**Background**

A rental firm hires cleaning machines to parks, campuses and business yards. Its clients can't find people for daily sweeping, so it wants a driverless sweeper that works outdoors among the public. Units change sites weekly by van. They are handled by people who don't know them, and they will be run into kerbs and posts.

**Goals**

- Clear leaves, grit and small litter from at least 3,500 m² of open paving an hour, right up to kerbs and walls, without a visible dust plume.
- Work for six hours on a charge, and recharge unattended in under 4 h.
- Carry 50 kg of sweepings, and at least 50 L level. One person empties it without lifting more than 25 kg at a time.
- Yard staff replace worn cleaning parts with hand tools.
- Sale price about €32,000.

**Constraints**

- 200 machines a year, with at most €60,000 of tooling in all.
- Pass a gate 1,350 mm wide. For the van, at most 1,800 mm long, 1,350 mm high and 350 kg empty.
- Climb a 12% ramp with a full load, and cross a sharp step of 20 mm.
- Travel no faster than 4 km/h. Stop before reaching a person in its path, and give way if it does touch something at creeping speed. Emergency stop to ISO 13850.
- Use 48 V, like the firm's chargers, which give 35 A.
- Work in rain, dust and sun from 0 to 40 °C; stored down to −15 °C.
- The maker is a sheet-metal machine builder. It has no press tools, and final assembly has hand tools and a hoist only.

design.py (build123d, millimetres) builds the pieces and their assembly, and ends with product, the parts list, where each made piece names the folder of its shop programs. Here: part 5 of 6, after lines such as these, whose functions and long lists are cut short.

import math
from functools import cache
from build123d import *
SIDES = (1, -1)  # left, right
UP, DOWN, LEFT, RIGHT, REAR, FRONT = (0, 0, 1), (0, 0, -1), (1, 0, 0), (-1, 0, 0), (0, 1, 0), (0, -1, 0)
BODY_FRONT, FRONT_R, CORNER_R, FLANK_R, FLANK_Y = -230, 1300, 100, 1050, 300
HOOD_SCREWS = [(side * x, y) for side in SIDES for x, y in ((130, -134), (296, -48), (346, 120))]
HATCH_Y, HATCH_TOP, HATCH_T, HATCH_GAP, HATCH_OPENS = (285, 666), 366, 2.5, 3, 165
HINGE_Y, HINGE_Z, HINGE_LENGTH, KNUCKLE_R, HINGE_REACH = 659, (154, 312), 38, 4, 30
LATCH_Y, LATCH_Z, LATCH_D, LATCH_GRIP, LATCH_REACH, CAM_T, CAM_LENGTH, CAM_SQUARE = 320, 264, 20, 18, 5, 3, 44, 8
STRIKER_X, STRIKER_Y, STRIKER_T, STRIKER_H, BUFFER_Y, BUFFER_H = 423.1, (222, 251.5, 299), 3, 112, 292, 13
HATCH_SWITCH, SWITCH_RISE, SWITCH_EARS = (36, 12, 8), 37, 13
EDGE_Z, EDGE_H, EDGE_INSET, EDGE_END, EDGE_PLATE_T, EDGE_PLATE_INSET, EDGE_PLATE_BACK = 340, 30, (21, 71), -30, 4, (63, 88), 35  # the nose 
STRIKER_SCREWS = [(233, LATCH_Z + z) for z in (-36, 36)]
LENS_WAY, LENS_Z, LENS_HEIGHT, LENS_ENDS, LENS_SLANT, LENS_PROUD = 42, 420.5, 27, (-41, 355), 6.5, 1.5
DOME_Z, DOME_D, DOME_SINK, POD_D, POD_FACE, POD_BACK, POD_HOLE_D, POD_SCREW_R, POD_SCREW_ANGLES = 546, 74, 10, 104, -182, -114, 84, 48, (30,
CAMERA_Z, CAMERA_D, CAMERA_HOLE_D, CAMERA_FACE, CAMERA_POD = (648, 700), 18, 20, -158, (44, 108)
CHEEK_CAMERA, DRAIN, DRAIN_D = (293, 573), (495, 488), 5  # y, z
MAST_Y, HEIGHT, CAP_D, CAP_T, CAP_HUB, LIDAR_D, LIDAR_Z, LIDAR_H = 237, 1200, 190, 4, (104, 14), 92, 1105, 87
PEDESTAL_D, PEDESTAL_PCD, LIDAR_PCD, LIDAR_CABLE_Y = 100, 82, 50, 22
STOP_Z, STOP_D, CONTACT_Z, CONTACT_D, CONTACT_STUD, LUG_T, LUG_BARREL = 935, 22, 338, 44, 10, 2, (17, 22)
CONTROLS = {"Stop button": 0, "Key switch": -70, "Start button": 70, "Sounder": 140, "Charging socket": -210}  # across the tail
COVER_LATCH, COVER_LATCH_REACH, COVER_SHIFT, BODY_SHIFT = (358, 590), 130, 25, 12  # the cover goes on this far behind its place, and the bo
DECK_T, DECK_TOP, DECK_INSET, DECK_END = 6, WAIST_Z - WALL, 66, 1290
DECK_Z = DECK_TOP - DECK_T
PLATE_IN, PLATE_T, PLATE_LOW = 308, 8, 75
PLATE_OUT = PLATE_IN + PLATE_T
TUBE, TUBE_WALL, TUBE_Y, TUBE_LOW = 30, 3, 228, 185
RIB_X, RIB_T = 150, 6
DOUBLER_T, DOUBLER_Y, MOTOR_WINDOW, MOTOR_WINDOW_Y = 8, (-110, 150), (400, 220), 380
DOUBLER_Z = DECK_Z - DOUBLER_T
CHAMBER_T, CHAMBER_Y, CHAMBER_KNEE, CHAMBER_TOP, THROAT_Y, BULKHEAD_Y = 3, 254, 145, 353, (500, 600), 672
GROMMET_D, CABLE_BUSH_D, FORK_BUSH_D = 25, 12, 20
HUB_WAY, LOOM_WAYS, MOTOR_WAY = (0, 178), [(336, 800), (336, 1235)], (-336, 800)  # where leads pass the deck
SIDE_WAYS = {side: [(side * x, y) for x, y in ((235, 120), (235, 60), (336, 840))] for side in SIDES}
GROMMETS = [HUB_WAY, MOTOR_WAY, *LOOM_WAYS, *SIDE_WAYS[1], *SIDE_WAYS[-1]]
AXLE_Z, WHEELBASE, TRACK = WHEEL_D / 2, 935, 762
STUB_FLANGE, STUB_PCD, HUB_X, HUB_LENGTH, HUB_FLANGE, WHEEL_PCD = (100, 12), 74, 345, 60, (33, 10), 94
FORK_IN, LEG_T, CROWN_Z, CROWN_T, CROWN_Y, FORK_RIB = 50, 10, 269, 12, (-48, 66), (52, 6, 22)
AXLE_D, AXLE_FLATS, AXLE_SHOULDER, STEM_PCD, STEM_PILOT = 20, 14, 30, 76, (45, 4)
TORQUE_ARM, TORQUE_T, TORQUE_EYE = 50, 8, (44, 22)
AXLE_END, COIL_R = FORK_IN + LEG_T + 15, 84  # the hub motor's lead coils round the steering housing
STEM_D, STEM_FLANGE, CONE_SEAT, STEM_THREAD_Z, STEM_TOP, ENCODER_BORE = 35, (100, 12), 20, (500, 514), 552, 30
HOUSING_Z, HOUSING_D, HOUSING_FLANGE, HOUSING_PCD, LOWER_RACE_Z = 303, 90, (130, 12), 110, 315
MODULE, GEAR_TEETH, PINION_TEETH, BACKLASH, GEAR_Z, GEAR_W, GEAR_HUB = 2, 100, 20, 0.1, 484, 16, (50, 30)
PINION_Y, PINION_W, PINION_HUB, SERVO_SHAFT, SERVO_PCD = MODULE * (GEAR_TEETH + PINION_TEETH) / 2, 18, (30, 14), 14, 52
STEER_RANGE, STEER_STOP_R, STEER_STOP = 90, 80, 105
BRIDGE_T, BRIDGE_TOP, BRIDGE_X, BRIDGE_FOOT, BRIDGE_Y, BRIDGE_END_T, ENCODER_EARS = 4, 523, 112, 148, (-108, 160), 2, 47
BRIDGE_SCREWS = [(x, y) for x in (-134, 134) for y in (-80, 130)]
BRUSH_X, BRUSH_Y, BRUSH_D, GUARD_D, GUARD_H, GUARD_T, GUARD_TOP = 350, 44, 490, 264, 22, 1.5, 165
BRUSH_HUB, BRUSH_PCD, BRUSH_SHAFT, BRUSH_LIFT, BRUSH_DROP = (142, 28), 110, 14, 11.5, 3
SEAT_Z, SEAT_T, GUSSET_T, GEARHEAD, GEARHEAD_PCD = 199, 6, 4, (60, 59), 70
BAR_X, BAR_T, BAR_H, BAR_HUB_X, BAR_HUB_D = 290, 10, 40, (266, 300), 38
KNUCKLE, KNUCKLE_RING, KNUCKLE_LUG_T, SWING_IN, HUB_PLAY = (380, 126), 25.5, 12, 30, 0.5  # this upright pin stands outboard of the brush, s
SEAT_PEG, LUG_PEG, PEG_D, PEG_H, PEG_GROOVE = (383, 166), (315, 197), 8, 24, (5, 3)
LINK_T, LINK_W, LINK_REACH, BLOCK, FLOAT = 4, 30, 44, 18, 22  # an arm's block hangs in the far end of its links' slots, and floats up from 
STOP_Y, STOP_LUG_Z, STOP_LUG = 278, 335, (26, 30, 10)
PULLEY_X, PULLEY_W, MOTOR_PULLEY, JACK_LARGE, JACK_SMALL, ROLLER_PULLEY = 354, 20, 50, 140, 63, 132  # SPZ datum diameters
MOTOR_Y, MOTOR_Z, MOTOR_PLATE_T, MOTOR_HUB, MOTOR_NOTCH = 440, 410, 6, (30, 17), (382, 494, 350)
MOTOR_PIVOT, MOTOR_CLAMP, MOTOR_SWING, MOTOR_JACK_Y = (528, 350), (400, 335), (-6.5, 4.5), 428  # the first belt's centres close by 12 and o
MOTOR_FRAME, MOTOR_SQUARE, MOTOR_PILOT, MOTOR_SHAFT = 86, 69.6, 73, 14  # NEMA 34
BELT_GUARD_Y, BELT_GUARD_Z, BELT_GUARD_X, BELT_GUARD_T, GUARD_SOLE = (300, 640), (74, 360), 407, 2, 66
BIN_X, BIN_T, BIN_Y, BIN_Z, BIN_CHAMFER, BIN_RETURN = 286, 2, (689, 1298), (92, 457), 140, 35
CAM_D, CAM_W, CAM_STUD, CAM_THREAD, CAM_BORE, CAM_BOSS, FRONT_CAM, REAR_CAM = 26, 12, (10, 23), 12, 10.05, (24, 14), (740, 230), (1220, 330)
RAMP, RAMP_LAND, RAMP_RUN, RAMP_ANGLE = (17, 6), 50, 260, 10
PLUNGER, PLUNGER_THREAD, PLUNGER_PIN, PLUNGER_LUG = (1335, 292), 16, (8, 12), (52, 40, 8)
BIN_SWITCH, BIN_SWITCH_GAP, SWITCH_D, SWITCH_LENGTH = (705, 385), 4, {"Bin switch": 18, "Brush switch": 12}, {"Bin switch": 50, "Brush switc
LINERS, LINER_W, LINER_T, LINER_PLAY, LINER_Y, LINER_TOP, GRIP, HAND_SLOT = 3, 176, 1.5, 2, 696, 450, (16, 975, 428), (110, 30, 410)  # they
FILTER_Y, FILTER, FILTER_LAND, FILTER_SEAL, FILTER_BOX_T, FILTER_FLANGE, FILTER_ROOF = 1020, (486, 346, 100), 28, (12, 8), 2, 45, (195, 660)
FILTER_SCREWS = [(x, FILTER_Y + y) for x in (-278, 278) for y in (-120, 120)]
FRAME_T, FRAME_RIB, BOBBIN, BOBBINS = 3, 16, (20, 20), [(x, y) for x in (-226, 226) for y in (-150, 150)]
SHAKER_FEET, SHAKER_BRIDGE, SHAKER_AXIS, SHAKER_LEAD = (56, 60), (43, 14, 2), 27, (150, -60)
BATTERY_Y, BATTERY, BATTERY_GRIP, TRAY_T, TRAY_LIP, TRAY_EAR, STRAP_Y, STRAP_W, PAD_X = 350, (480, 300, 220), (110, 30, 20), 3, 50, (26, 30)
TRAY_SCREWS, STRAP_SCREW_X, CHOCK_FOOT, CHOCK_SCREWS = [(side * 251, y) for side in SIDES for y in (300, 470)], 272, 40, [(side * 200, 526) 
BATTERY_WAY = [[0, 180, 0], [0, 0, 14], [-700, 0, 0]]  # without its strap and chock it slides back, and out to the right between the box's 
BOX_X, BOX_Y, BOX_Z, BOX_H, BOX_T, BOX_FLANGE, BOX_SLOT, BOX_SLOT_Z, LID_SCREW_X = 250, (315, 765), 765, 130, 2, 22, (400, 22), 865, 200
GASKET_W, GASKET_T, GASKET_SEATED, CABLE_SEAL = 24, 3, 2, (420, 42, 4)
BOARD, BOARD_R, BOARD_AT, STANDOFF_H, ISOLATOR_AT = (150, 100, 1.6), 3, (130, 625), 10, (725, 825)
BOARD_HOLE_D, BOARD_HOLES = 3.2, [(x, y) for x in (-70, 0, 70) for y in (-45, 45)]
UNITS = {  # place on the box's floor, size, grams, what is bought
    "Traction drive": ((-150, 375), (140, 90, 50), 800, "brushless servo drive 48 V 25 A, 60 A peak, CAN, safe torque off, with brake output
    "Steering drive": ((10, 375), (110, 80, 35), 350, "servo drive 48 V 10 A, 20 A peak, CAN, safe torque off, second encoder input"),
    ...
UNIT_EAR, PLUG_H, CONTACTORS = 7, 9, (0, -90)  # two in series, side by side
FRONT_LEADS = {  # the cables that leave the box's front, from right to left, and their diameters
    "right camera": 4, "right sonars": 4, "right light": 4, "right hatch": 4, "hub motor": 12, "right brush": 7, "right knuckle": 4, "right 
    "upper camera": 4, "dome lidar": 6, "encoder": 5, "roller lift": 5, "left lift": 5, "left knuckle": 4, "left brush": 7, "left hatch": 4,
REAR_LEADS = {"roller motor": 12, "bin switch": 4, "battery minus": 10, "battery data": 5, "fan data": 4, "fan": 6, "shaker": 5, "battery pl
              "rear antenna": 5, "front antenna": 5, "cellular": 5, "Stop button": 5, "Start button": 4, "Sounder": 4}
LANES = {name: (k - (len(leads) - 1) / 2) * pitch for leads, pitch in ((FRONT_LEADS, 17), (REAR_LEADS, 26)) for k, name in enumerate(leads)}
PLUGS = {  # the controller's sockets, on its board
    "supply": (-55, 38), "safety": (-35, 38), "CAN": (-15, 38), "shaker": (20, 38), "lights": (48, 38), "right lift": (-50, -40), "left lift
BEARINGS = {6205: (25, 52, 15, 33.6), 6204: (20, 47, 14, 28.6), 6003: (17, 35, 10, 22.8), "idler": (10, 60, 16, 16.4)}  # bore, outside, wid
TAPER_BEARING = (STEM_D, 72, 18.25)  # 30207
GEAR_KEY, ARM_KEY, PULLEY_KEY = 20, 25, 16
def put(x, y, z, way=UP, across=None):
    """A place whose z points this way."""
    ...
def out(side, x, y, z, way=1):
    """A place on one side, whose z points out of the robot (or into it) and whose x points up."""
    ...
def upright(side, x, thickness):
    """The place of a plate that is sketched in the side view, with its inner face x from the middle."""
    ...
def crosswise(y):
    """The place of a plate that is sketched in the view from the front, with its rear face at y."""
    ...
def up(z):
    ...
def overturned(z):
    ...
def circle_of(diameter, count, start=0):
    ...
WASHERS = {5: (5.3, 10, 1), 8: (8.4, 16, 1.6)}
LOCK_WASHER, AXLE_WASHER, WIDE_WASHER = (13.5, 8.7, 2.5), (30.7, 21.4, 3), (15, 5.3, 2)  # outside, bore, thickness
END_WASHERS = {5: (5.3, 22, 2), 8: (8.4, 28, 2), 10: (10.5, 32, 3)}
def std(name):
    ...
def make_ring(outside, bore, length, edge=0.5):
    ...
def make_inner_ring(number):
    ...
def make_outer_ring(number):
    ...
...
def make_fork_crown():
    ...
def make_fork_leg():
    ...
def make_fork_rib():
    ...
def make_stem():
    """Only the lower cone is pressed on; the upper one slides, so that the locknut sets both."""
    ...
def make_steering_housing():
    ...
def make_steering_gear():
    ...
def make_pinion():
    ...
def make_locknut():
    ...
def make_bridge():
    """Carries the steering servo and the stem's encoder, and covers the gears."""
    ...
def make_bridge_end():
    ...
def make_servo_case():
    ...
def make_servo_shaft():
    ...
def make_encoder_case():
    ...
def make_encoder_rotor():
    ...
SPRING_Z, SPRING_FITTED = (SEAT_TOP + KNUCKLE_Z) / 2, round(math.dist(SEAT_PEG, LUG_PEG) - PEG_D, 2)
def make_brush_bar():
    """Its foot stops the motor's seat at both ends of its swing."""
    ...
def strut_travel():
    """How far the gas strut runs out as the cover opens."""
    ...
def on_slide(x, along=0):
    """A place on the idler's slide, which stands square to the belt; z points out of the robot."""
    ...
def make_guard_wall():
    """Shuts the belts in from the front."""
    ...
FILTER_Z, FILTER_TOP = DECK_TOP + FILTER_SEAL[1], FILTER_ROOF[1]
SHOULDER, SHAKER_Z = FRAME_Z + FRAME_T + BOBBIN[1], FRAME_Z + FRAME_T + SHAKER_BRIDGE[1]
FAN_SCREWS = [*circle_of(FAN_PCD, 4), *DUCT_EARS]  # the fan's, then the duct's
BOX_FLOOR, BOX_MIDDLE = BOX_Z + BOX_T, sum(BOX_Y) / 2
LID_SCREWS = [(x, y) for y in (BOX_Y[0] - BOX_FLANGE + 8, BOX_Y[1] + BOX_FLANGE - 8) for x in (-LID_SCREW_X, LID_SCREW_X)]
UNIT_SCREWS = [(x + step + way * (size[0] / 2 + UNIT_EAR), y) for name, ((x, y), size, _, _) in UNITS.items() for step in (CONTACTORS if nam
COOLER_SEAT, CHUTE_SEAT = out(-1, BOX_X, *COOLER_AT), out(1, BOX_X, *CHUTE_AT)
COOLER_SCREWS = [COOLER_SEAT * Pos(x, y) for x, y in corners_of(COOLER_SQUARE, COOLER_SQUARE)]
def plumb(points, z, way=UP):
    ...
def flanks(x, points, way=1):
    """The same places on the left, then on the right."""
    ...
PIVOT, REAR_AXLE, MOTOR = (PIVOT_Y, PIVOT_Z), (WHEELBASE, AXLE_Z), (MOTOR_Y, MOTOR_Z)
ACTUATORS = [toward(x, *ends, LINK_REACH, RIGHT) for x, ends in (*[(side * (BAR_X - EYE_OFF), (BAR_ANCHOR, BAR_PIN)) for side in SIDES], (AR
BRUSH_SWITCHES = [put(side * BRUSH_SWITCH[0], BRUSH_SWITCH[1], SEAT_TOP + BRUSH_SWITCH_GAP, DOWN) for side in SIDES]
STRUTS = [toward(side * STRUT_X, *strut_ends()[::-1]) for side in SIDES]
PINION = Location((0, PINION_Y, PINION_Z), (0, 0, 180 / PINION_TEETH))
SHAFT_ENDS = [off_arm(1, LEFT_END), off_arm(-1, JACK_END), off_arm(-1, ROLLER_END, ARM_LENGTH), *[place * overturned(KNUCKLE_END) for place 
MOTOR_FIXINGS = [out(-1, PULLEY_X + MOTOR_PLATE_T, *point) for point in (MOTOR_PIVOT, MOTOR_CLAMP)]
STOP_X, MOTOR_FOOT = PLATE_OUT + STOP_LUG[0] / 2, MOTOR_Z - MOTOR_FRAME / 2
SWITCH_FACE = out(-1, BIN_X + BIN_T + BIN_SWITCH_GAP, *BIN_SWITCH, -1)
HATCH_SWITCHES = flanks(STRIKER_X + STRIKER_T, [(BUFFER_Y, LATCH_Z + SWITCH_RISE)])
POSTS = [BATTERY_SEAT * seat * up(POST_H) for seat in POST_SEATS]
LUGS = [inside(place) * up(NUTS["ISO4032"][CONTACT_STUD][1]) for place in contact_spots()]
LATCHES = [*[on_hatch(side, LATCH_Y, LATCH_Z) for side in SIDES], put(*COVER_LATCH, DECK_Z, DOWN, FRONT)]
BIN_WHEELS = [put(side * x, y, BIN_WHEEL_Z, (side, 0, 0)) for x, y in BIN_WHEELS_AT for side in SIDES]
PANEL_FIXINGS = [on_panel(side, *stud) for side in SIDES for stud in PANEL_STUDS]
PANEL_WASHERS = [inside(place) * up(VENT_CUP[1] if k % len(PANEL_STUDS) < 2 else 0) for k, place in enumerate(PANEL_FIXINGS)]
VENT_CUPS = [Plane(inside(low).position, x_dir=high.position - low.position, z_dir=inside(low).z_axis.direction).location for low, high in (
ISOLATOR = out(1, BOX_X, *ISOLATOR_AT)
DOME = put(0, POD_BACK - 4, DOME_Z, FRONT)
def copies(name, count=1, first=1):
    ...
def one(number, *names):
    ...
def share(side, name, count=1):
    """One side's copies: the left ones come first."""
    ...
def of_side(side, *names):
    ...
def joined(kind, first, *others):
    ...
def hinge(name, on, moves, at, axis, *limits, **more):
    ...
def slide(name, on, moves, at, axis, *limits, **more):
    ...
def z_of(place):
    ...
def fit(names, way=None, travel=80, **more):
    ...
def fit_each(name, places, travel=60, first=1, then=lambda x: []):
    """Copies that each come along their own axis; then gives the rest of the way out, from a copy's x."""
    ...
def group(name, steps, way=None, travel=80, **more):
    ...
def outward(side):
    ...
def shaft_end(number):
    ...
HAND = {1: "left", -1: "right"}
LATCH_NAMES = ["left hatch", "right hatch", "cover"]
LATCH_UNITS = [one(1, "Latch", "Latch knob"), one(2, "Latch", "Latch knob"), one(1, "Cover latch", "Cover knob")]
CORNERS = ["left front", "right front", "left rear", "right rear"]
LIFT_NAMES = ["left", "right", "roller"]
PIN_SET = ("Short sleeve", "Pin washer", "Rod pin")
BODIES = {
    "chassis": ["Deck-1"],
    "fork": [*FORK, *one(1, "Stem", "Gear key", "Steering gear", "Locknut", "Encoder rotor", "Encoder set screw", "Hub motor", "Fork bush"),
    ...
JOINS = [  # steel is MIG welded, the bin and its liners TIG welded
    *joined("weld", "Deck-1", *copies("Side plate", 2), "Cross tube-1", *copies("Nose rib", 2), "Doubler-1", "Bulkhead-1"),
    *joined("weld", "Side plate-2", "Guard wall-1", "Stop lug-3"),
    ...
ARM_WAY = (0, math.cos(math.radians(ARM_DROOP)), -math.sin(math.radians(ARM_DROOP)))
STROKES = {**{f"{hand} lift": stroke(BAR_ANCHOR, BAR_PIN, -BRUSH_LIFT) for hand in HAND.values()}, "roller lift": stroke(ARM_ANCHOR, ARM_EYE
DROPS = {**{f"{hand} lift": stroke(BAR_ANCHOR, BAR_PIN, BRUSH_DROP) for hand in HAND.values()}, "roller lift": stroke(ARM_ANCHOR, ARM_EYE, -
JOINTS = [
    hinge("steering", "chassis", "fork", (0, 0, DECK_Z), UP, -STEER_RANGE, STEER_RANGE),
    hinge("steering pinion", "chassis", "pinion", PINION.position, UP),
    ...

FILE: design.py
for side, hand in HAND.items():
    BODIES[f"{hand} wheel"] = [*of_side(side, "Wheel hub", "Rear wheel"), *share(side, "Wheel bearing outer", 2), *share(side, "Lock washer", 4), *share(side, "Wheel bolt", 4)]
    k = 1 if side > 0 else 2
    BODIES[f"{hand} bar"] = [*of_side(side, "Brush bar", "Bar hub", "Knuckle lug", "Knuckle pin", "Arm spring", "Brush switch", *PIN_SET), f"Spring peg-{k + 2}", *share(side, "Brush switch nut", 2), *share(side, "Bush", 2), *shaft_end(k + 3)]
    BODIES[f"{hand} seat"] = [*of_side(side, "Motor seat", "Seat web", "Spring peg", "Brush motor"), f"Bar hub-{k + 2}", *copies("Bush", 2, 2 * k + 5), *share(side, "Seat gusset", 2), *share(side, "Gearhead screw", 4)]
    BODIES[f"{hand} brush"] = [*of_side(side, "Brush shaft", "Brush hub", "Hub set screw", "Brush guard", "Side brush"), *share(side, "Brush washer", 3), *share(side, "Brush bolt", 3)]
    BODIES[f"{hand} hatch"] = [*of_side(side, "Hatch", "Latch", "Latch nut"), *share(side, "Hatch hinge leaf", 2)]
    BODIES[f"{hand} strut tube"], BODIES[f"{hand} strut rod"] = of_side(side, "Gas strut"), of_side(side, "Strut rod")
    BODIES[f"{hand} plunger"] = of_side(side, "Plunger pin")
    JOINS += [
        *joined("weld", *of_side(side, "Side plate", "Bin rail", "Keeper", "Stop lug"), *copies("Cross tube", 2), "Chamber-1", "Bulkhead-1"),
        *joined("weld", *of_side(side, "Nose rib"), *copies("Cross tube", 2), "Doubler-1", "Edge plate-1"),
        *joined("weld", *of_side(side, "Fork leg", "Fork rib")),
        *joined("weld", *of_side(side, "Brush bar", "Bar hub", "Knuckle lug")),
        *joined("weld", *of_side(side, "Knuckle lug", "Knuckle pin"), f"Spring peg-{k + 2}"),
        *joined("weld", *of_side(side, "Seat web"), *share(side, "Seat gusset", 2)),
        *joined("weld", *of_side(side, "Motor seat", "Seat web", "Spring peg"), f"Bar hub-{k + 2}", *share(side, "Seat gusset", 2)),
        *joined("press", f"Bar hub-{k + 2}", *copies("Bush", 2, 2 * k + 5)),
        *joined("weld", *of_side(side, "Bin side", "Bin runner", "Bin ramp", "Cam boss"), "Bin front-1"),
        *joined("weld", *of_side(side, "Hatch"), *share(side, "Hatch hinge leaf", 2)),
        *joined("weld", f"{hand.title()} hinge post-1", *share(side, "Hatch hinge", 2)),
        *joined("press", *of_side(side, "Bar hub"), *share(side, "Bush", 2)),
        *joined("press", *of_side(side, "Side plate"), "Bush-5" if side > 0 else "Bush-6"),
        *joined("press", *of_side(side, "Side panel"), *share(side, "Panel stud", 4)),
        *joined("press", *of_side(side, "Wheel hub"), *share(side, "Wheel bearing outer", 2)),
        *joined("glue", f"{hand.title()} lens-1", *of_side(side, "LED strip")),
        *joined("press", *of_side(side, "Box end"), *share(side, "Box nut", 2)),
        *joined("glue", *of_side(side, "Striker", "Hatch buffer")),
    ]
    JOINTS += [
        hinge(f"{hand} wheel", "chassis", f"{hand} wheel", (side * TRACK / 2, *REAR_AXLE), LEFT),
        hinge(f"{hand} swing", "chassis", f"{hand} bar", (side * BAR_X, *PIVOT), RIGHT, -BRUSH_DROP, BRUSH_LIFT),
        hinge(f"{hand} knuckle", f"{hand} bar", f"{hand} seat", (side * KNUCKLE[0], KNUCKLE[1], SPRING_Z), (0, 0, -side), 0, SWING_IN),
        hinge(f"{hand} brush", f"{hand} seat", f"{hand} brush", (side * BRUSH_X, BRUSH_Y, SEAT_Z), (0, 0, -side)),
        hinge(f"{hand} hatch", "chassis", f"{hand} hatch", on_hatch(side, HINGE_Y, LATCH_Z).position, hatch_plane(side).y_dir * side, 0, HATCH_OPENS, after={f"{hand} hatch latch": 90}, holds_by="hand"),
        hinge(f"{hand} strut eye", "cover", f"{hand} strut tube", STRUTS[k - 1][0].position, LEFT),
        slide(f"{hand} strut", f"{hand} strut tube", f"{hand} strut rod", STRUTS[k - 1][0].position, z_of(STRUTS[k - 1][0] * overturned(0)), 0, round(strut_travel(), 1)),
        slide(f"{hand} plunger", "bin", f"{hand} plunger", (side * BIN_X, *PLUNGER), outward(-side), 0, PLUNGER_PIN[1], holds_by=of_side(side, "Plunger", "Plunger pin")),
    ]
for k, (name, carrier, place) in enumerate(zip(LATCH_NAMES, [*LATCH_NAMES[:2], "chassis"], LATCHES), 1):
    JOINTS.append(hinge(f"{name} latch", carrier, f"{name} latch", place.position, z_of(place if k == 2 else place * overturned(0)), 0, 90, holds_by=LATCH_UNITS[k - 1]))
for name, (case, rod) in zip(LIFT_NAMES, ACTUATORS):
    JOINTS += [hinge(f"{name} actuator eye", "chassis", f"{name} actuator", case.position, LEFT),
               slide(f"{name} lift", f"{name} actuator", f"{name} rod", case.position, z_of(case), DROPS[f"{name} lift"], STROKES[f"{name} lift"]),
               slide(f"{name} float", f"{name} rod", f"{name} block", (rod * up(-LINK_REACH)).position, z_of(case), 0, FLOAT)]


def latch_steps(k):
    out_way, in_way = z_of(LATCHES[k - 1]), z_of(LATCHES[k - 1] * overturned(0))
    return [fit(LATCH_UNITS[k - 1], out_way), *[fit(one(k, name), in_way, 30) for name in ("Latch nut", "Latch cam", "Cam washer", "Cam screw")]]

def assembly_order():
    steps = [
        # The chassis is welded on its deck, then coated.
        fit("Deck-1"), fit(copies("Side plate", 2), DOWN, 420), fit("Cross tube-1", DOWN, 420), fit(copies("Nose rib", 2), DOWN, 420), fit("Doubler-1", DOWN, 420), fit("Cross tube-2", DOWN, 200),
        fit("Bulkhead-1", DOWN, 420), fit("Chamber-1", DOWN, 300), *[fit(of_side(side, "Bin rail", "Keeper"), outward(-side)) for side in SIDES], fit("Edge plate-1", DOWN),
        fit("Stop lug-1", LEFT, 150), fit([*copies("Stop lug", 2, 2), "Guard wall-1"], RIGHT, 150),
        fit("Bush-5", LEFT), fit("Bush-6", RIGHT), fit(copies("Grommet", len(GROMMETS)), UP, 30), fit(copies("Flap nut", 5), z_of(LIP * overturned(0)), 30), fit(copies("Flap nut", 5, 6), FRONT, 30),
        fit("Top seal-1", DOWN, 30), fit(copies("Side seal", 2), DOWN, 30), fit("Mouth seal-1", REAR, 40), fit("Safety edge-1", FRONT, 200),
        fit(one(3, "Cam stud", "Cam roller"), RIGHT), fit("Cam spacer-1", LEFT), fit("Cam nut-3", LEFT), fit(one(4, "Cam stud", "Cam roller"), LEFT), fit("Cam spacer-2", RIGHT), fit("Cam nut-4", RIGHT),
        *group("bin switch", [fit("Bin switch-1"), fit("Bin switch nut-1", LEFT, 30)], LEFT), fit("Bin switch nut-2", RIGHT),
        # Steering and traction
        *group("steering head", [fit("Steering housing-1"), fit("Stem bearing cup-1", DOWN), fit("Stem bearing cup-2", UP)], DOWN, 420), fit(copies("Housing screw", 6), UP), fit(copies("Steering stop", 2), UP),
        *group("stem", [fit("Stem-1"), fit("Stem seal-1", UP, 260), fit("Stem bearing cone-1", UP, 260)], DOWN, 500), fit("Stem bearing cone-2", UP, 100), fit("Gear key-1", path=[[10, 0, 0], [0, 0, 90]]),
        *group("gear", [fit("Steering gear-1"), fit("Steering stop-3", DOWN)], UP, 100), fit("Locknut-1", UP),
        *group("servo", [fit("Bridge-1"), fit("Bridge end-1", FRONT), fit("Bridge end-2", REAR), fit(one(1, "Steering servo", "Servo shaft"), UP), fit(copies("Servo screw", 4), DOWN), fit("Pinion-1", DOWN), fit("Pinion set screw-1", z_of(PINION * Rot(0, -90, 0)), 30)], UP, 100),
        fit(copies("Bridge screw", 4), UP), fit(one(1, "Encoder", "Encoder rotor"), UP), fit(copies("Encoder screw", 2), UP), fit("Encoder set screw-1", LEFT, 30),
        *group("fork", [fit("Fork crown-1"), fit(copies("Fork leg", 2), DOWN), fit(copies("Fork rib", 2), DOWN, 200), fit("Fork bush-1", UP)], DOWN, 250), fit(copies("Fork bolt", 4), DOWN, 250),
        *group("hub motor", [fit(one(1, "Hub motor", "Front wheel")), fit("Torque arm-1", LEFT, 40), fit("Torque arm-2", RIGHT, 40)], DOWN, 250),
        *[fit(of_side(side, name), outward(side), 40) for name in ("Torque screw", "Axle washer", "Axle nut") for side in SIDES],
        # The roller's motor goes in through the deck.
        *group("motor jack", [fit("Stop screw-3"), fit("Stop nut-3", UP)], DOWN, 45),
        fit(one(1, "Roller motor", "Roller motor shaft"), path=[[220, 0, 0], [0, MOTOR_WINDOW_Y - MOTOR_Y, 0], [0, 0, 150]]),
        *[fit(copies(name, count), RIGHT) for name, count in (("Motor spacer", 2), ("Motor plate", 1), ("Motor screw", 4), ("Motor washer", 2), ("Motor clamp screw", 2))],
    ]
    for k, (side, hand) in enumerate(HAND.items(), 1):
        away, back = outward(side), outward(-side)
        steps += [  # once the body is on, a rear wheel comes off downward with its stub axle, whose bolts are reached with the bin out
            fit(of_side(side, "Stub axle"), away, 120), fit(share(side, "Axle bolt", 4), back, 40),
            *group(f"{hand} hub", [fit(of_side(side, "Wheel hub")), fit([share(side, f"Wheel bearing {ring}", 2)[0] for ring in ("inner", "outer")], back), fit(of_side(side, "Axle spacer"), away),
                                   fit([share(side, f"Wheel bearing {ring}", 2)[1] for ring in ("inner", "outer")], away)], away, 100),
            *[fit(of_side(side, name), away, 120) for name in ("Axle end washer", "Axle end screw", "Rear wheel")], fit(share(side, "Lock washer", 4), away), fit(share(side, "Wheel bolt", 4), away),
            *group(f"{hand} bar", [
                fit(of_side(side, "Brush bar")), fit(of_side(side, "Bar hub", "Knuckle lug"), away, 120), fit([f"Knuckle pin-{k}", f"Spring peg-{k + 2}"], DOWN), fit(share(side, "Bush", 2)[0], back), fit(share(side, "Bush", 2)[1], away),
                fit(of_side(side, "Brush switch"), UP), *[fit(nut, way, 40) for nut, way in zip(share(side, "Brush switch nut", 2), (DOWN, UP))],
                *group(f"{hand} seat", [fit(of_side(side, "Motor seat")), fit([f"Bar hub-{k + 2}", *of_side(side, "Seat web", "Spring peg")], UP), fit(share(side, "Seat gusset", 2), UP), fit(f"Bush-{2 * k + 5}", DOWN), fit(f"Bush-{2 * k + 6}", UP),
                                        fit(of_side(side, "Brush motor", "Brush shaft"), UP, 120), fit(share(side, "Gearhead screw", 4), UP, 160), fit(of_side(side, "Brush hub"), DOWN), fit(of_side(side, "Hub set screw"), away, 100)], DOWN, 160),
                *[fit(copy, DOWN) for copy in shaft_end(k + 3)], fit(of_side(side, "Arm spring"), (side * (LUG_PEG[1] - SEAT_PEG[1]), SEAT_PEG[0] - LUG_PEG[0], 0))], path=[[0, -40, 0], [0, 0, -30], [0, -600, 0]]),
        ]
    steps += [fit(copies("Set collar", 2), FRONT, 100), fit("Cross shaft-1", RIGHT, 800), *[fit(of_side(side, "Collar set screw"), path=[[0, 0, 30], [-side * 60, 0, 0], [0, -160, 0], [0, 0, -400]]) for side in SIDES], fit(copies("Arm key", 2), ARM_WAY, 30)]
    baffles = {side: group(f"{hand} baffle", [fit(of_side(side, "Baffle")), *[fit(of_side(side, name), outward(-side)) for name in ("Side skirt", "Skirt strip")], fit(share(side, "Skirt screw", len(SKIRT_SCREWS)), outward(side))], outward(side), 150)
               for side, hand in HAND.items()}
    steps += [
        *baffles[-1], fit(copies("Baffle screw", 3), RIGHT),
        *group("roller arm", [fit("Roller arm-1"), fit("Arm hub-2", RIGHT)], RIGHT, 150), fit(one(2, "Roller bearing inner", "Roller bearing outer"), RIGHT, 100), fit("Bearing carrier-2", RIGHT, 100),
        *group("belt case", [fit("Belt case-1"), fit("Case cheek-1", RIGHT)], RIGHT, 100), fit(share(-1, "Carrier screw", 4), RIGHT),
        *group("lift lever", [fit("Lift lever-1"), fit("Arm hub-1", LEFT)], LEFT, 100), fit("Jack spacer-1", LEFT),
        *[step for side, hand in HAND.items() for step in group(f"{hand} stop", [fit(of_side(side, "Stop screw")), fit(of_side(side, "Stop nut"), DOWN)], UP, 45)],
        *group("roller shaft", [fit("Roller shaft-1"), fit("Drive pin-1", ARM_WAY)], LEFT, 800),
        fit("Pulley spacer-1", RIGHT), fit("Pulley key-1", path=[[10 * c for c in ARM_WAY], [-80, 0, 0]]), fit("Roller pulley-1", RIGHT), fit("Hub spacer-1", RIGHT, 100),
        *group("jack", [fit("Jack pulley-1"), fit(one(1, "Jack bearing inner", "Jack bearing outer"), LEFT), fit("Jack spacer-2", RIGHT), fit(one(2, "Jack bearing inner", "Jack bearing outer"), RIGHT)], RIGHT),
        *[fit(copy, way) for k, way in enumerate((LEFT, RIGHT, RIGHT), 1) for copy in shaft_end(k)],
        *[fit(f"{name}-1", RIGHT) for name in ("Motor pulley", "Motor end washer", "Motor end screw")],
        fit("Roller belt-1", in_place="wound"), fit("Motor belt-1", in_place="wound"),  # the endless belts go on slack, and are then tightened
        *group("idler", [fit("Idler slide-1"), fit("Idler spacer-1", RIGHT), fit(one(1, "Idler inner", "Idler outer"), RIGHT), fit("Idler bolt-1", RIGHT)], path=[[-1, 0, 0], list(on_slide(0).x_axis.direction * 70), [-100, 0, 0]]),
        fit("Slide washer-1", RIGHT), fit("Slide screw-1", RIGHT),
        fit(copies("Guard post", 3), RIGHT), fit("Belt guard-1", RIGHT, 100), fit(copies("Guard screw", 3), RIGHT, 120),
        *[step for side in SIDES for step in (fit(of_side(side, "Striker"), path=[[4 * side, 0, 0], [0, 0, 46], [120 * side, 0, 0]]), fit(share(side, "Striker screw", 2), outward(side), 150))],
        # The brush goes in through the left port, and is changed the same way, without tools.
        fit("Roller brush-1", LEFT, 800), fit("Roller sleeve-1", LEFT), *baffles[1], fit(copies("Small knob", 3), LEFT),
        *group("idler arm", [fit("Idler arm-1"), fit(one(1, "Roller bearing inner", "Roller bearing outer"), LEFT), fit("Bearing carrier-1", LEFT), fit(share(1, "Carrier screw", 4), LEFT)], LEFT, 100), fit("Arm knob-1", LEFT),
        *[step for k, (flap, way) in enumerate((("Front flap-1", z_of(LIP)), ("Flap-1", REAR)), 1) for step in (fit(flap, way, 20), fit(one(k, "Flap strip"), way, 20), fit(copies("Flap screw", 5, 5 * k - 4), way, 20))],
    ]
    for k, (way, back) in enumerate(((RIGHT, LEFT), (LEFT, RIGHT), (LEFT, RIGHT)), 1):  # the actuators
        steps += [fit(one(k, "Long sleeve", "Short sleeve"), way),
                  *group(f"actuator {k}", [fit(one(k, "Actuator", "Actuator rod")), fit(f"Lift link-{2 * k - 1}", back), fit(one(k, "Slide block"), way), fit(f"Lift link-{2 * k}", way), fit(one(k, "Link screw"), back), fit(one(k, "Link nut"), way)], way),
                  fit([f"Pin washer-{k}", f"Pin washer-{k + 7}"], way), fit(one(k, "Anchor pin", "Rod pin"), way)]
    steps += [
        # The bin is welded and fitted out. It goes in before its plungers.
        *group("bin", [fit("Bin tub-1"), *[fit(of_side(side, "Bin side"), outward(side)) for side in SIDES], fit("Bin front-1", FRONT), *[fit(of_side(side, "Bin runner", "Bin ramp", "Cam boss"), outward(side)) for side in SIDES],
                       fit(["Bin handle-1", *copies("Plunger lug", 2)], REAR), fit(copies("Bin rib", 2), DOWN), fit(copies("Bin lug", 8), DOWN),
                       *[step for k, name in enumerate(CORNERS, 1) for step in group(f"{name} bin wheel", [fit(one(k, "Bin wheel")), fit(one(k, "Bin sleeve"), LEFT)], DOWN)],
                       *fit_each("Bin axle", [place * overturned(0) for place in BIN_WHEELS]), *fit_each("Bin axle nut", BIN_WHEELS),
                       *[step for side in SIDES for step in (fit(of_side(side, "Cam stud", "Cam roller"), outward(side)), fit(of_side(side, "Cam nut"), outward(-side)))],
                       *[step for k in range(1, LINERS + 1) for step in group(f"liner {k}", [
                           fit(one(k, "Liner")), fit(f"Liner side-{2 * k - 1}", LEFT), fit(f"Liner side-{2 * k}", RIGHT), fit(one(k, "Liner grip"), LEFT, 200)], UP, 380)]], REAR, 720),
        *[step for side, hand in HAND.items() for step in group(f"{hand} plunger", [fit(of_side(side, "Plunger", "Plunger pin")), fit(of_side(side, "Plunger nut"), outward(side), 40)], outward(-side))],
        # Electrics
        fit("Battery tray-1", UP, 300), fit(copies("Tray screw", len(TRAY_SCREWS)), UP, 300),
        *group("electrical box", [
            fit("Box tray-1"), fit("Box end-1", FRONT), fit("Box end-2", REAR), fit(copies("Box hoop", 2), DOWN), fit(copies("Hoop foot", 4, 3), DOWN), fit("Chute neck-1", LEFT), fit("Chute-1", LEFT), fit(copies("Standoff", len(BOARD_HOLES)), DOWN),
            fit(copies("Box nut", len(LID_SCREWS + UNIT_SCREWS)), DOWN, 30), *fit_each("Box nut", [place * overturned(0) for place in COOLER_SCREWS], 30, len(LID_SCREWS + UNIT_SCREWS) + 1, lambda x: [[0, 0, 150]]),
            fit("Front cable seal-1", FRONT), fit("Rear cable seal-1", REAR), fit("Cooling fan-1", RIGHT), fit(copies("Cooler screw", len(COOLER_SCREWS)), RIGHT),
            fit([*one(1, *UNITS), "Contactor-2"], UP, 120), fit(copies("Unit screw", len(UNIT_SCREWS)), UP, 120), fit("Controller board-1", UP, 120), fit(copies("Board screw", len(BOARD_HOLES)), UP, 120),
            fit("Isolator-1", LEFT), fit("Switch nut-1", path=[[-60, 0, 0], [0, 0, 100]]), *group("lid", [fit("Box lid-1"), fit("Lid gasket-1", DOWN)], UP), fit(copies("Lid screw", 4), UP)], UP, 450),
        *group("mast", [fit("Mast hoop-1"), fit("Mast plate-1", UP), fit("Cable bush-1", UP), fit(copies("Hoop foot", 2), DOWN),
                        *group("lidar", [fit("Pedestal-1"), fit("Roof lidar-1", UP), fit(copies("Lidar screw", 3), DOWN, 100)], UP), fit(copies("Pedestal screw", 4), DOWN)], UP, 450),
        fit(copies("Foot screw", len(FOOT_SCREWS)), UP, 600),
        # The shells
        *group("lower body", [fit("Lower body-1"), *[step for side, hand in HAND.items() for way in [(side * LENS_PLANE.z_dir.X, LENS_PLANE.z_dir.Y, 0)] for step in group(
            f"{hand} light", [fit(f"{hand.title()} lens-1"), fit(of_side(side, "LED strip"), [-c for c in way], 40)], way)],
            *fit_each("Sonar", sonar_spots()), *fit_each("Charging contact", contact_spots()), *[step for name in ("Contact nut", "Cable lug", "Lug nut") for step in fit_each(name, LUGS, 30)]], path=[[0, 0, 4], [0, -BODY_SHIFT, 0], [0, 0, 1150]]),
        *latch_steps(3), fit(copies("Short limiter", 4), UP, 750), fit(copies("Body screw", 4), UP, 750),
        # The filter and its box
        fit("Filter seal-1", UP, 200), fit("Filter-1", UP, 200),
        *group("filter box", [fit("Filter box-1"), fit("Filter box end-1", REAR), fit("Filter box end-2", FRONT), fit("Roof bush-1", UP), fit(one(1, "Fan", "Fan wheel"), UP),
                              *group("duct", [fit("Duct-1"), fit("Duct seal-1", REAR)], UP, 120), fit(copies("Fan screw", len(FAN_SCREWS)), UP, 160), fit(copies("Fan nut", len(FAN_SCREWS)), DOWN, 200),
                              *group("shaker", [fit("Shaker frame-1"), fit("Shaker bridge-1", UP), fit(copies("Bobbin stud", len(BOBBINS)), DOWN), fit(copies("Bobbin", len(BOBBINS)), UP),
                                                fit(one(1, "Shaker", "Shaker rotor"), UP), fit(copies("Shaker screw", 4), UP), fit(copies("Fan nut", 4, len(FAN_SCREWS) + 1), DOWN)], DOWN, 200),
                              fit(copies("Bobbin screw", len(BOBBINS)), UP)], UP, 450),
        fit(copies("Small knob", len(FILTER_SCREWS), 4), UP, 150),
    ]
    for k, (side, hand) in enumerate(HAND.items(), 1):
        away, back = outward(side), outward(-side)
        steps += [fit(of_side(side, "Hatch buffer", "Hatch switch"), away), fit(share(side, "Switch screw", 2), away),
                  *group(f"{hand} hatch", [fit(of_side(side, "Hatch")), *[fit(one(n, "Hatch hinge", "Hatch hinge leaf"), back) for n in (2 * k - 1, 2 * k)], fit(f"{hand.title()} hinge post-1", REAR), *latch_steps(k)], DOWN, 400),
                  fit(share(side, "Post screw", 2), path=[[60 * side, 0, 0], [0, 0, -300]])]
    pod_spots = [inside(place) for places in pod_screw_spots().values() for place in places]
    steps += [
        *group("hood", [fit("Hood-1"), *group("dome", [fit("Dome pod-1"), fit("Dome lidar-1", FRONT, 100), fit(copies("Dome screw", 3), REAR)], FRONT, 100), fit("Camera pod-1", FRONT),
                        *fit_each("Pod screw", pod_spots, 14, then=lambda x: [[0, 600, 0]]), fit(copies("Front camera", 2), FRONT), *fit_each("Side camera", cheek_camera_spots()), fit("Seam seal-1", REAR),
                        *[fit(f"Long limiter-{k}", path=[[0, 0, 20], [-x, 200 - y, 0], [0, 0, -100]]) for k, (x, y) in enumerate(HOOD_SCREWS, 1)]], UP, 750),
        fit(copies("Hood screw", 2) + copies("Hood screw", 2, 4), DOWN, 280), *[fit(f"Hood screw-{k}", path=[[0, 0, -190], [-side * 96, 0, 0], [0, 0, -300]]) for k, side in zip((3, 6), SIDES)],
        fit("Plinth-1", UP, 160), fit("Lidar cap-1", UP), *fit_each("Cap set screw", cap_screws()),
        # The battery goes in last, as it is changed: under the box, from the right.
        fit("Battery-1", path=BATTERY_WAY), fit("Battery chock-1", path=BATTERY_WAY[1:]), fit(copies("Tray screw", len(CHOCK_SCREWS), len(TRAY_SCREWS) + 1), path=[[0, 0, 20], [0, 100, 0], BATTERY_WAY[2]]),
        *group("strap", [fit("Battery strap-1"), fit(copies("Battery pad", 2), DOWN)], path=[BATTERY_WAY[1], [0, 190, 0], BATTERY_WAY[2]]), *fit_each("Strap screw", plumb(STRAP_SCREWS, 0), 20, then=lambda x: [[x, 0, 0]]),
        *[fit(f"{name}-1", path=[[0, 100, 0], BATTERY_WAY[2]]) for name in ("Terminal fuse", "Fuse lug", "Fuse insulator", "Plus washer", "Plus screw", "Battery lug", "Minus screw")],
        fit(copies("Terminal boot", 2), path=[[0, 100, 0], BATTERY_WAY[2]]),
        *group("cover", [
            fit("Rear cover-1"),
            *[step for side, hand in HAND.items() for way in [z_of(PANEL_FIXINGS[0 if side > 0 else 4])] for step in group(f"{hand} panel", [fit(of_side(side, "Side panel")), fit(share(side, "Panel stud", 4), way)], way)],
            *fit_each("Vent cup", VENT_CUPS, 80, then=lambda x: [[-x / 2, 0, 0], [0, 0, -500]]),
            *[step for name in ("Wide washer", "Panel nut") for step in fit_each(name, PANEL_WASHERS, 30, then=lambda x: [[-x / 2, 0, 0], [0, 0, -500]])],
            *fit_each("Antenna", roof_spots()[:2]), *fit_each("Antenna nut", map(inside, roof_spots()[:2]), 30),
            fit(one(1, *CONTROLS), z_of(roof_spots()[2])), fit(copies("Switch nut", len(CONTROLS), 2), z_of(inside(roof_spots()[2])), 50),
            *[fit(one(k, "Cover hinge leaf", "Cover hinge"), REAR) for k in (1, 2)], *fit_each("Hinge screw", leaf_screws(TAIL_TUCK), 20),
            *[step for name, first in (("Wide washer", 9), ("Hinge nut", 1)) for step in fit_each(name, map(inside, leaf_screws(TAIL_TUCK)), 12, first, lambda x: [[-x / 2, -120, 10], [0, 0, -200]])],
            *[step for k, (side, hand) in enumerate(HAND.items(), 1) for step in group(f"{hand} strut", [
                fit(one(k, "Gas strut", "Strut rod")), *[fit(copy, outward(way * side)) for end in (k, k + 2) for copy, way in zip(
                    (f"Short sleeve-{end + 3}", f"Strut foot-{end}", f"Pin washer-{end + 3}", *one(end, "Strut pin", "Strut nut")), (-1, -1, 1, 1, -1))]], path=[[-200 * side, -50, 0], [0, 0, -400]])],
            *[fit(copies(name, 4, 5), z_of(STRUT_SEATS[1] * overturned(0)), 30) for name in ("Short limiter", "Strut foot screw")]], path=[[0, COVER_SHIFT, 0], [0, 0, 600]]),
        fit(copies("Strut foot screw", 4), DOWN, 30), *fit_each("Hinge screw", leaf_screws(TAIL_SHOULDER), 20, 5),
        *[step for name, first in (("Wide washer", 13), ("Hinge nut", 5)) for step in fit_each(name, map(inside, leaf_screws(TAIL_SHOULDER)), 12, first)],
        fit(copies("Brush guard", 2), DOWN, 200), fit(copies("Side brush", 2), DOWN, 200), fit(copies("Brush washer", 6), DOWN, 160), fit(copies("Brush bolt", 6), DOWN, 200),
    ]
    return steps


def cable(diameter, *route, finish="black rubber"):
    """A cable along a line of corners, each rounded; a body's name among them takes the corners that follow."""
    body, corners = "chassis", []
    for item in route:
        if isinstance(item, str):
            body = item
        else:
            corners.append((body, item.position if isinstance(item, Location) else Vector(item)))
    legs = [b - a for (_, a), (_, b) in zip(corners, corners[1:])]
    points = [(*corners[0], legs[0])]
    for (body, corner), before, after in zip(corners[1:], legs, legs[1:]):
        reach = min(4.5 * diameter * math.tan(math.radians(before.get_angle(after) / 2)) + 2, 0.49 * before.length if len(points) > 1 else 0.97 * before.length, 0.97 * after.length if after is legs[-1] else 0.49 * after.length)
        points += [(body, corner - before.normalized() * reach, before), (body, corner + after.normalized() * reach, after)]
    points.append((*corners[-1], legs[-1]))
    return {"d": diameter, "finish": finish, "through": [[body, list(point), list(way.normalized())] for body, point, way in points]}


def port(name, along=0, across=0):
    """A socket on top of a unit, or of the controller."""
    if name in PLUGS:
        return BOARD_AT[0] + PLUGS[name][0] + along, BOARD_AT[1] + PLUGS[name][1], BOX_Z + STANDOFF_H + BOARD[2] + PLUG_H
    (x, y), size, _, _ = UNITS[name]
    return x + along, y + across, BOX_FLOOR + size[2]


def link(diameter, start, end, finish="black rubber"):
    """From socket to socket, under the box's lid."""
    z = BOX_Z + BOX_H - 10
    return cable(diameter, start, (*start[:2], z), (*end[:2], z), end, finish=finish)


def leaving(name, *start):
    """A cable's diameter, and its way from a socket out through its hole in one of the box's seals."""
    way, wall, diameter = (-1, BOX_Y[0], FRONT_LEADS[name]) if name in FRONT_LEADS else (1, BOX_Y[1], REAR_LEADS[name])
    return [diameter, *start, (*tuple(start[-1])[:2], BOX_SLOT_Z), *[(LANES[name], wall + way * run, BOX_SLOT_Z) for run in (-4.5 * diameter - 4, 4.5 * diameter + 4 + CABLE_SEAL[2])]]


def behind(place, depth, more=35):
    """Into the back of a part that is set into a shell."""
    return [place * up(-depth - more), place * up(-depth)]


def cables():
    above, red, black = DECK_TOP + 70, "red rubber", "black rubber"
    isolator, battery_back, lead_z = (ISOLATOR * up(-48)).position, BATTERY_Y + BATTERY[1] / 2, 640
    hub, side_ways, contactors = HUB_WAY, SIDE_WAYS[1], [[port("Contactor", step + x, y) for x, y in ((18, 12), (-18, 12), (0, -12))] for step in CONTACTORS]  # in, out, and coil with mirror contact
    shaker_way, edge_y = (SHAKER_LEAD[0], FILTER_Y + SHAKER_LEAD[1]), BODY_FRONT + FRONT_R - math.sqrt((FRONT_R - sum(EDGE_INSET) / 2) ** 2 - side_ways[1][0] ** 2)
    coil = [(x, y, CROWN_Z + 140 - 9 * k) for k, (x, y) in enumerate((2 * circle_of(2 * COIL_R + 12, 8, 135))[:9])]  # held here by the chassis
    found = [
        *[cable(REAR_LEADS[name], *[isolator + Vector(-run, dy, 4) for run in (0, 60)], *[(LANES[name], BOX_Y[1] + y, z) for y, z in ((-85, BOX_SLOT_Z), (55, BOX_SLOT_Z), (55, 705))],
                (post.position.X, battery_back + 130, 705), *[post * Pos(0, y, 5) for y in (105, 38)], finish=finish) for name, post, dy, finish in zip(("battery plus", "battery minus"), POSTS, (5, -5), (red, black))],
        *[cable(10, isolator + Vector(0, dy, -5), (150, ISOLATOR_AT[0] - 32 + dy, 845), (end[0], ISOLATOR_AT[0] - 32 + dy, 870), end, finish=finish)
          for dy, end, finish in ((5, port("Fuse box", -48), red), (-5, port("Fuse box", -34), black))],
        link(10, port("Fuse box", -40, 18), contactors[0][0], red), link(10, contactors[0][1], contactors[1][0], red), link(10, contactors[1][1], port("Fuse box", -26, 18), red),
        *[link(diameter, port("Fuse box", x, -18), port(name, -45, 0.5 * UNITS[name][1][1] - 8)) for name, x, diameter in (("Traction drive", 10, 10), ("Roller drive", 22, 10), ("Steering drive", 34, 8), ("Brush drive", 46, 8))],
        link(7, port("Fuse box", -14, -18), port("Power converter", 25)), link(6, port("Fuse box", -2, -18), port("Logic converter", 25)),
        link(6, port("Power converter", -25), port("Safety relay", -25)), link(7, port("Power converter", 0, 15), port("supply")), link(6, port("Logic converter", -25), port("Computer", -80, 57)),
        *[link(5, port("Safety relay", x, 18), coil) for x, (*_, coil) in zip((0, -26), contactors)], link(7, port("Safety relay", 25, -10), port("safety")), link(5, port("Computer", -20, 57), port("Safety relay", 38, -10)),
        *[link(4, port("Safety relay", x, -16), port(name, 25, 8 - 0.5 * UNITS[name][1][1])) for name, x in (("Traction drive", -14), ("Roller drive", -6), ("Steering drive", 2), ("Brush drive", 10))],
        cable(4, *[COOLER_SEAT * Pos(8, 0, -z) for z in (0, 30)], *[Vector(port("Power converter", -35, -15)) + Vector(0, 0, z) for z in (40, 0)]),
        link(5, port("Computer", 60, 57), port("CAN", 3)), link(5, port("Computer", 80, 57), port("Router")), link(5, port("Computer", -60, 57), port("Receiver", 20)),
        link(4, port("CAN", -3), port("Brush drive", 20, 32)), link(4, port("Brush drive", -10, 32), port("Steering drive", 30, 32)),
        link(4, port("Steering drive", 0, 32), port("Traction drive", 40, 37)), link(4, port("Traction drive", 10, 37), port("Roller drive", 40, -37)),
        cable(*leaving("hub motor", port("Traction drive", 58, 37)), (*hub, 780), (*hub, coil[0][2]), *coil,
              "fork", (-COIL_R, 0, CROWN_Z + 64), (-COIL_R, 0, CROWN_Z - 24), (-AXLE_END - 46, 0, AXLE_Z + 80), (-AXLE_END - 46, 0, AXLE_Z), (-AXLE_END, 0, AXLE_Z)),
        cable(*leaving("servo", port("Steering drive", -25, 32)), (-15, PINION_Y, 800), (-15, PINION_Y, BRIDGE_TOP + 157)),
        cable(*leaving("encoder", port("Steering drive", 45, 20)), (55, hub[1], 780), (55, hub[1], BRIDGE_TOP + 15), (65, 0, BRIDGE_TOP + 15), (38, 0, BRIDGE_TOP + 15)),
        cable(*leaving("roller lift", port("roller lift")), (side_ways[0][0], 170, 780), *[(side_ways[0][0] + 4, side_ways[0][1] - 4, z) for z in (above, DECK_Z - 30)], (320, 100, 420),
              "roller actuator", *[ACTUATORS[2][0] * Pos(0, 38, z) for z in (24, -14)]),
        cable(*leaving("safety edge", port("Safety relay", -12, 10)), (-side_ways[1][0], 150, 760), *[(-side_ways[1][0] - 5, side_ways[1][1] - 2, z) for z in (above, 400)], *[(-side_ways[1][0], edge_y, z) for z in (400, EDGE_Z + EDGE_H / 2)]),
        cable(*leaving("roof lidar", port("Computer", -70, -57))[:-1], *[(0, MAST_Y + LIDAR_CABLE_Y, z) for z in (BOX_SLOT_Z, 960, LIDAR_Z)]),
        cable(*leaving("dome lidar", port("Computer", -58, -57)), (42, 60, BOX_SLOT_Z), (42, -75, 700), (0, -75, DOME_Z), DOME),
        *[cable(*leaving(name, port("Computer", x, -57)), (LANES[name], 40, BOX_SLOT_Z), (0, CAMERA_FACE + 85, z), (0, CAMERA_FACE + 44, z)) for name, x, z in zip(("lower camera", "upper camera"), (-36, -28), CAMERA_Z)],
        cable(*leaving("roller motor", port("Roller drive", -20, 37)), (MOTOR_WAY[0], MOTOR_WAY[1] + 15, BOX_SLOT_Z - 30), (*MOTOR_WAY, lead_z), (*MOTOR_WAY, MOTOR_Z), (MOTOR_WAY[0], MOTOR_Y + MOTOR_FRAME / 2, MOTOR_Z)),
        cable(*(start := leaving("battery data", port("Computer", -45, 57))), (*start[-1][:2], lead_z), *[(-60, battery_back + y, lead_z) for y in (50, 0)]),
        cable(*(start := leaving("bin switch", port("Safety relay", -38, 10))), (-300, start[-1][1], BOX_SLOT_Z), *[(SIDE_WAYS[-1][2][0], SIDE_WAYS[-1][2][1] - 6.5, z) for z in (780, 440)],
              (-380, 790, BIN_SWITCH[1]), *behind(SWITCH_FACE, SWITCH_LENGTH["Bin switch"])),
        *[cable(*leaving(name, start), *[(x, FILTER_Y, FILTER_TOP + z) for z in (200, 142)]) for name, start, x in (("fan", port("Fuse box", 46), 10), ("fan data", port("Roller drive", 55, 37), -10))],
        cable(*leaving("shaker", port("shaker")), *[(*shaker_way, z) for z in (800, SHAKER_Z + SHAKER_AXIS)], *[(x, FILTER_Y, SHAKER_Z + SHAKER_AXIS) for x in (70, 22)]),
    ]
    antennas, controls = roof_spots()[:2], dict(zip(CONTROLS, roof_spots()[2:]))
    (loom_x, down_y), (_, up_y) = LOOM_WAYS  # the cover's leads pass the filter's box under the deck, in one loom
    for k, ((start, place, depth), (across, along)) in enumerate(zip((
            (leaving("front antenna", port("Receiver", 5)), antennas[0], 20), (leaving("rear antenna", port("Receiver", -15)), antennas[1], 20), (leaving("cellular", port("Router", -25, -15)), antennas[1] * Pos(0, 4), 20),
            *[(leaving(name, socket), controls[name], 42) for name, socket in (("Stop button", port("Safety relay", 40, 10)), ("Start button", port("Safety relay", 28, 10)), ("Sounder", port("Computer", 40, 57)))],
            *[([diameter, *[(x, battery_back + y, lead_z) for y in (0, run)]], controls[name], 42) for name, diameter, x, run in (("Key switch", 4, 60, 200), ("Charging socket", 8, 90, 180))]), [*circle_of(14, 7), (0, 0)])):
        x, (_, y, z), way = 60 + 15 * k, start[-1], loom_x + across
        found.append(cable(*start, (way, y, z - 4 * k if z > lead_z else z), *[(way, y, z) for y, z in ((down_y + along, 600), (down_y + along, 405 + along), (up_y - along, 405 + along), (up_y - along, 530 + across))],
                           (270, up_y - along, 530 + across), "cover", (x, 1275, 530 + across), (x, 1255, 660), (x, 1190, 840), *behind(place, depth, 45)))  # it twists along the cover's hinge
    for k, (side, hand) in enumerate(HAND.items()):
        (lift_x, lift_y), (x, y), rear_way = SIDE_WAYS[side]
        sonars, light_y = sonar_spots()[5 * k:5 * k + 5], BODY_FRONT + FRONT_R - math.sqrt((FRONT_R - lean(LENS_Z) - 7.5) ** 2 - x * x)
        found += [
            cable(*leaving(f"{hand} brush", port("Brush drive", 10 * side - 10, 20)), (x, 160, 780), (x, y - 4, above + 100), (x, y - 4, 270), f"{hand} seat", (side * 270, BRUSH_Y, 270), (side * 270, BRUSH_Y, 325), (side * (BRUSH_X - GEARHEAD[0] / 2 + 1), BRUSH_Y, 325)),
            cable(*leaving(f"{hand} knuckle", port("Safety relay", 8 + 12 * side, 4)), (lift_x, 170, 750), *[(lift_x + 3 * side, lift_y - 6, z) for z in (above, 380)],
                  f"{hand} bar", (side * 290, lift_y + 5, 330), *behind(BRUSH_SWITCHES[k], SWITCH_LENGTH["Brush switch"], 45)),
            cable(*leaving(f"{hand} lift", port(f"{hand} lift")), (lift_x, 180, 760), *[(lift_x - 4 * side, lift_y - 2, z) for z in (above, DECK_Z - 50)], f"{hand} actuator", *[ACTUATORS[k][0] * Pos(0, y, -80) for y in (85, 55)]),
            cable(*leaving(f"{hand} hatch", port("Safety relay", 8 + 6 * side, 10)), (lift_x, 190, 740), *[(lift_x + 2 * side, lift_y + 5, z) for z in (above, DECK_Z - 20)], (side * 300, 112, 440), (side * 400, 118, 420), (side * 408, 200, 350), (side * 415, 270, 348),
                  *[HATCH_SWITCHES[k] * Pos(HATCH_SWITCH[0] / 2 + run, 0, 2.5) for run in (22, 0)]),
            cable(*leaving(f"{hand} camera", port("Computer", 25 + 7 * side, -57)), (side * 250, CHEEK_CAMERA[0] - 8, 780), (side * 275, CHEEK_CAMERA[0], 700), *behind(cheek_camera_spots()[k], 44)),
            cable(*leaving(f"{hand} light", port("lights", 2 * side)), (x - 4, 150, 770), (x - 4, y + 4, above + 80), (x - 4, y + 4, LENS_Z), (x, light_y, LENS_Z)),
            cable(*leaving(f"{hand} sonars", port("sonars", 2 * side)), (x + 4, 170, 790), (x + 4, y + 4, above + 80), (x + 4, y + 4, 390), *behind(sonars[0], 22)),
            *[cable(4, *behind(a, 22, 28)[::-1], *way, *behind(b, 22, 28)) for a, b, way in zip(sonars, sonars[1:], (
                [], [(side * 360, -20, 430), (side * 395, 200, 445)], [(side * 408, 330, 447), (side * 408, 780, 447)], []))],
            cable(7, (side * 200, battery_back, 600), (side * 200, 620, 600), (side * 250, 800, 600), (*rear_way, 600), (*rear_way, 435), (side * 360, 1250, 435), (side * 345, 1260, CONTACT_Z - 20),
                  *[LUGS[k] * Pos(-LUG_BARREL[0], 0, LUG_BARREL[1] + more) for more in (35, 0)], finish=red if side > 0 else black),
        ]
    return found


if __name__ == "__main__":
    HOME = Location()
    POD_SCREWS = [inside(place) for places in pod_screw_spots().values() for place in places]
    LEAF_SCREWS = leaf_screws(TAIL_TUCK) + leaf_screws(TAIL_SHOULDER)
    WHEEL_BOLTS = [place * Pos(x, y) for place in flanks(WHEEL_SEAT + 5, [REAR_AXLE]) for x, y in circle_of(WHEEL_PCD, 4, 45)]
    assembly = Compound(children=[
        up(DECK_Z) * make_deck(),  # Deck-1
        up(DOUBLER_Z) * make_doubler(),  # Doubler-1
        *[upright(side, PLATE_IN, PLATE_T) * make_side_plate() for side in SIDES],  # Side plate
        *[put(0, TUBE_Y + TUBE / 2, z + TUBE / 2, LEFT, REAR) * make_cross_tube() for z in (DECK_Z - TUBE, TUBE_LOW)],  # Cross tube
        *[upright(side, RIB_X, RIB_T) * make_nose_rib() for side in SIDES],  # Nose rib
        HOME * make_chamber(),  # Chamber-1
        crosswise(BULKHEAD_Y + CHAMBER_T) * make_bulkhead(),  # Bulkhead-1

        upright(-1, PULLEY_X, MOTOR_PLATE_T) * make_motor_plate(),  # Motor plate-1
        *[out(-1, PLATE_OUT, *point) * make_motor_spacer() for point in (MOTOR_PIVOT, MOTOR_CLAMP)],  # Motor spacer
        *[place * std("Motor washer") for place in MOTOR_FIXINGS],  # Motor washer
        *[place * up(WASHERS[8][2]) * std("Motor clamp screw") for place in MOTOR_FIXINGS],  # Motor clamp screw
        upright(-1, PLATE_OUT, BELT_GUARD_X - PLATE_OUT - 2) * make_guard_wall(),  # Guard wall-1
        *[Pos(side * (PLATE_IN - RAMP[0] / 2), FRONT_CAM[0], FRONT_CAM[1] - CAM_D / 2) * make_ramp() for side in SIDES],  # Bin rail
        up(EDGE_Z - EDGE_PLATE_T / 2) * make_edge_plate(),  # Edge plate-1
        up(EDGE_Z) * make_safety_edge(),  # Safety edge-1
        *[Pos(x, y, STOP_LUG_Z) * make_stop_lug() for x, y in ((STOP_X, STOP_Y), (-STOP_X, STOP_Y), (-STOP_X, MOTOR_JACK_Y))],  # Stop lug
        *[Location((side * PLATE_OUT, 0, LATCH_Z), (0, 90 - 90 * side, 0)) * make_striker() for side in SIDES],  # Striker
        *[place * std("Striker screw") for place in flanks(PLATE_OUT + STRIKER_T, STRIKER_SCREWS)],  # Striker screw
        *[place * make_buffer() for place in flanks(STRIKER_X + STRIKER_T, [(BUFFER_Y, LATCH_Z)], -1)],  # Hatch buffer
        *[place * make_hatch_switch() for place in HATCH_SWITCHES],  # Hatch switch
        *[place * Pos(x, 0, 8 - STRIKER_T) * std("Switch screw") for place in HATCH_SWITCHES for x in (-SWITCH_EARS, SWITCH_EARS)],  # Switch screw
        *[place * make_grommet() for place in plumb(GROMMETS, DECK_Z)],  # Grommet

        *[place * make_stub_axle() for place in flanks(PLATE_OUT, [REAR_AXLE])],  # Stub axle
        *[place * std("Axle bolt") for place in flanks(PLATE_IN, STUB_BOLTS, -1)],  # Axle bolt
        *[place * make_wheel_hub() for place in flanks(HUB_X, [REAR_AXLE])],  # Wheel hub
        *[place * up(z) * make_inner_ring(6205) for place in flanks(HUB_X, [REAR_AXLE]) for z in (0, HUB_LENGTH - BEARINGS[6205][2])],  # Wheel bearing inner
        *[place * up(z) * make_outer_ring(6205) for place in flanks(HUB_X, [REAR_AXLE]) for z in (0, HUB_LENGTH - BEARINGS[6205][2])],  # Wheel bearing outer
        *[place * make_axle_spacer() for place in flanks(HUB_X + BEARINGS[6205][2], [REAR_AXLE])],  # Axle spacer
        *[place * make_end_washer(10) for place in flanks(HUB_X + HUB_LENGTH, [REAR_AXLE])],  # Axle end washer
        *[place * std("Axle end screw") for place in flanks(HUB_X + HUB_LENGTH + END_WASHERS[10][2], [REAR_AXLE])],  # Axle end screw
        *[place * make_rear_wheel() for place in flanks(TRACK / 2, [REAR_AXLE])],  # Rear wheel
        *[place * make_ring(*LOCK_WASHER, 0) for place in WHEEL_BOLTS + [end * up(END_WASHERS[8][2]) for end in SHAFT_ENDS]],  # Lock washer
        *[place * up(LOCK_WASHER[2]) * std("Wheel bolt") for place in WHEEL_BOLTS],  # Wheel bolt

        HOME * make_steering_housing(),  # Steering housing-1
        *[place * std("Housing screw") for place in plumb(circle_of(HOUSING_PCD, 6), DECK_TOP)],  # Housing screw
        *[place * make_taper_ring(False) for place in (up(LOWER_RACE_Z), overturned(DECK_TOP))],  # Stem bearing cone
        *[place * make_taper_ring(True) for place in (up(LOWER_RACE_Z), overturned(DECK_TOP))],  # Stem bearing cup
        up(HOUSING_Z + 2) * make_ring(TAPER_BEARING[1], 45, 8),  # Stem seal-1
        HOME * make_stem(),  # Stem-1
        up(GEAR_KEY_Z) * make_key(STEM_D, GEAR_KEY),  # Gear key-1
        up(DECK_TOP) * make_steering_gear(),  # Steering gear-1
        up(GEAR_TOP) * make_locknut(),  # Locknut-1
        *[place * std("Steering stop") for place in (*plumb(STEER_STOPS, DECK_TOP), put(0, -STEER_STOP_R, GEAR_Z, DOWN))],  # Steering stop
        up(DECK_TOP) * make_bridge(),  # Bridge-1
        *[put(0, y, DECK_TOP, (0, way, 0), (-way, 0, 0)) * make_bridge_end() for y, way in zip(BRIDGE_Y, (-1, 1))],  # Bridge end
        *[place * std("Bridge screw") for place in plumb(BRIDGE_SCREWS, DECK_TOP + BRIDGE_T)],  # Bridge screw
        Pos(0, PINION_Y, BRIDGE_TOP) * make_servo_case(),  # Steering servo-1
        PINION * up(PINION_W + PINION_HUB[1]) * make_servo_shaft(),  # Servo shaft-1
        *[Pos(0, PINION_Y) * place * std("Servo screw") for place in plumb(circle_of(SERVO_PCD, 4, 45), BRIDGE_TOP - BRIDGE_T, DOWN)],  # Servo screw
        PINION * make_pinion(),  # Pinion-1
        PINION * put(-SERVO_SHAFT / 2 - 8, 0, PINION_W + PINION_HUB[1] / 2, RIGHT) * std("Pinion set screw"),  # Pinion set screw-1
        up(BRIDGE_TOP) * make_encoder_case(),  # Encoder-1
        up(BRIDGE_TOP + 1) * make_encoder_rotor(),  # Encoder rotor-1
        up(BRIDGE_TOP + 1) * ENCODER_LOCK * std("Encoder set screw"),  # Encoder set screw-1
        *[Pos(side * ENCODER_EARS, 0, BRIDGE_TOP + 2) * std("Encoder screw") for side in SIDES],  # Encoder screw
        up(CROWN_Z) * make_fork_crown(),  # Fork crown-1
        Pos(-COIL_R, 0, CROWN_Z) * make_cable_bush(FORK_BUSH_D, CROWN_T, FRONT_LEADS["hub motor"] + 0.2),  # Fork bush-1
        *[upright(side, FORK_IN, LEG_T) * make_fork_leg() for side in SIDES],  # Fork leg
        *[put(side * (FORK_IN + LEG_T), FORK_RIB[0], 0, (0, -side, 0), (side, 0, 0)) * make_fork_rib() for side in SIDES],  # Fork rib
        *[place * std("Fork bolt") for place in plumb(circle_of(STEM_PCD, 4, 45), CROWN_Z, DOWN)],  # Fork bolt
        put(0, 0, AXLE_Z, LEFT) * make_hub_stator(),  # Hub motor-1
        put(0, 0, AXLE_Z, LEFT) * make_front_wheel(),  # Front wheel-1
        *[place * make_torque_arm() for place in flanks(FORK_IN - TORQUE_T, [(0, AXLE_Z)])],  # Torque arm
        *[place * std("Torque screw") for place in flanks(FORK_IN + LEG_T, [(0, AXLE_Z + TORQUE_ARM)])],  # Torque screw
        *[place * make_ring(*AXLE_WASHER, 0) for place in flanks(FORK_IN + LEG_T, [(0, AXLE_Z)])],  # Axle washer
        *[place * std("Axle nut") for place in flanks(FORK_IN + LEG_T + AXLE_WASHER[2], [(0, AXLE_Z)])],  # Axle nut

        *[upright(side, BAR_X, BAR_T) * make_brush_bar() for side in SIDES],  # Brush bar
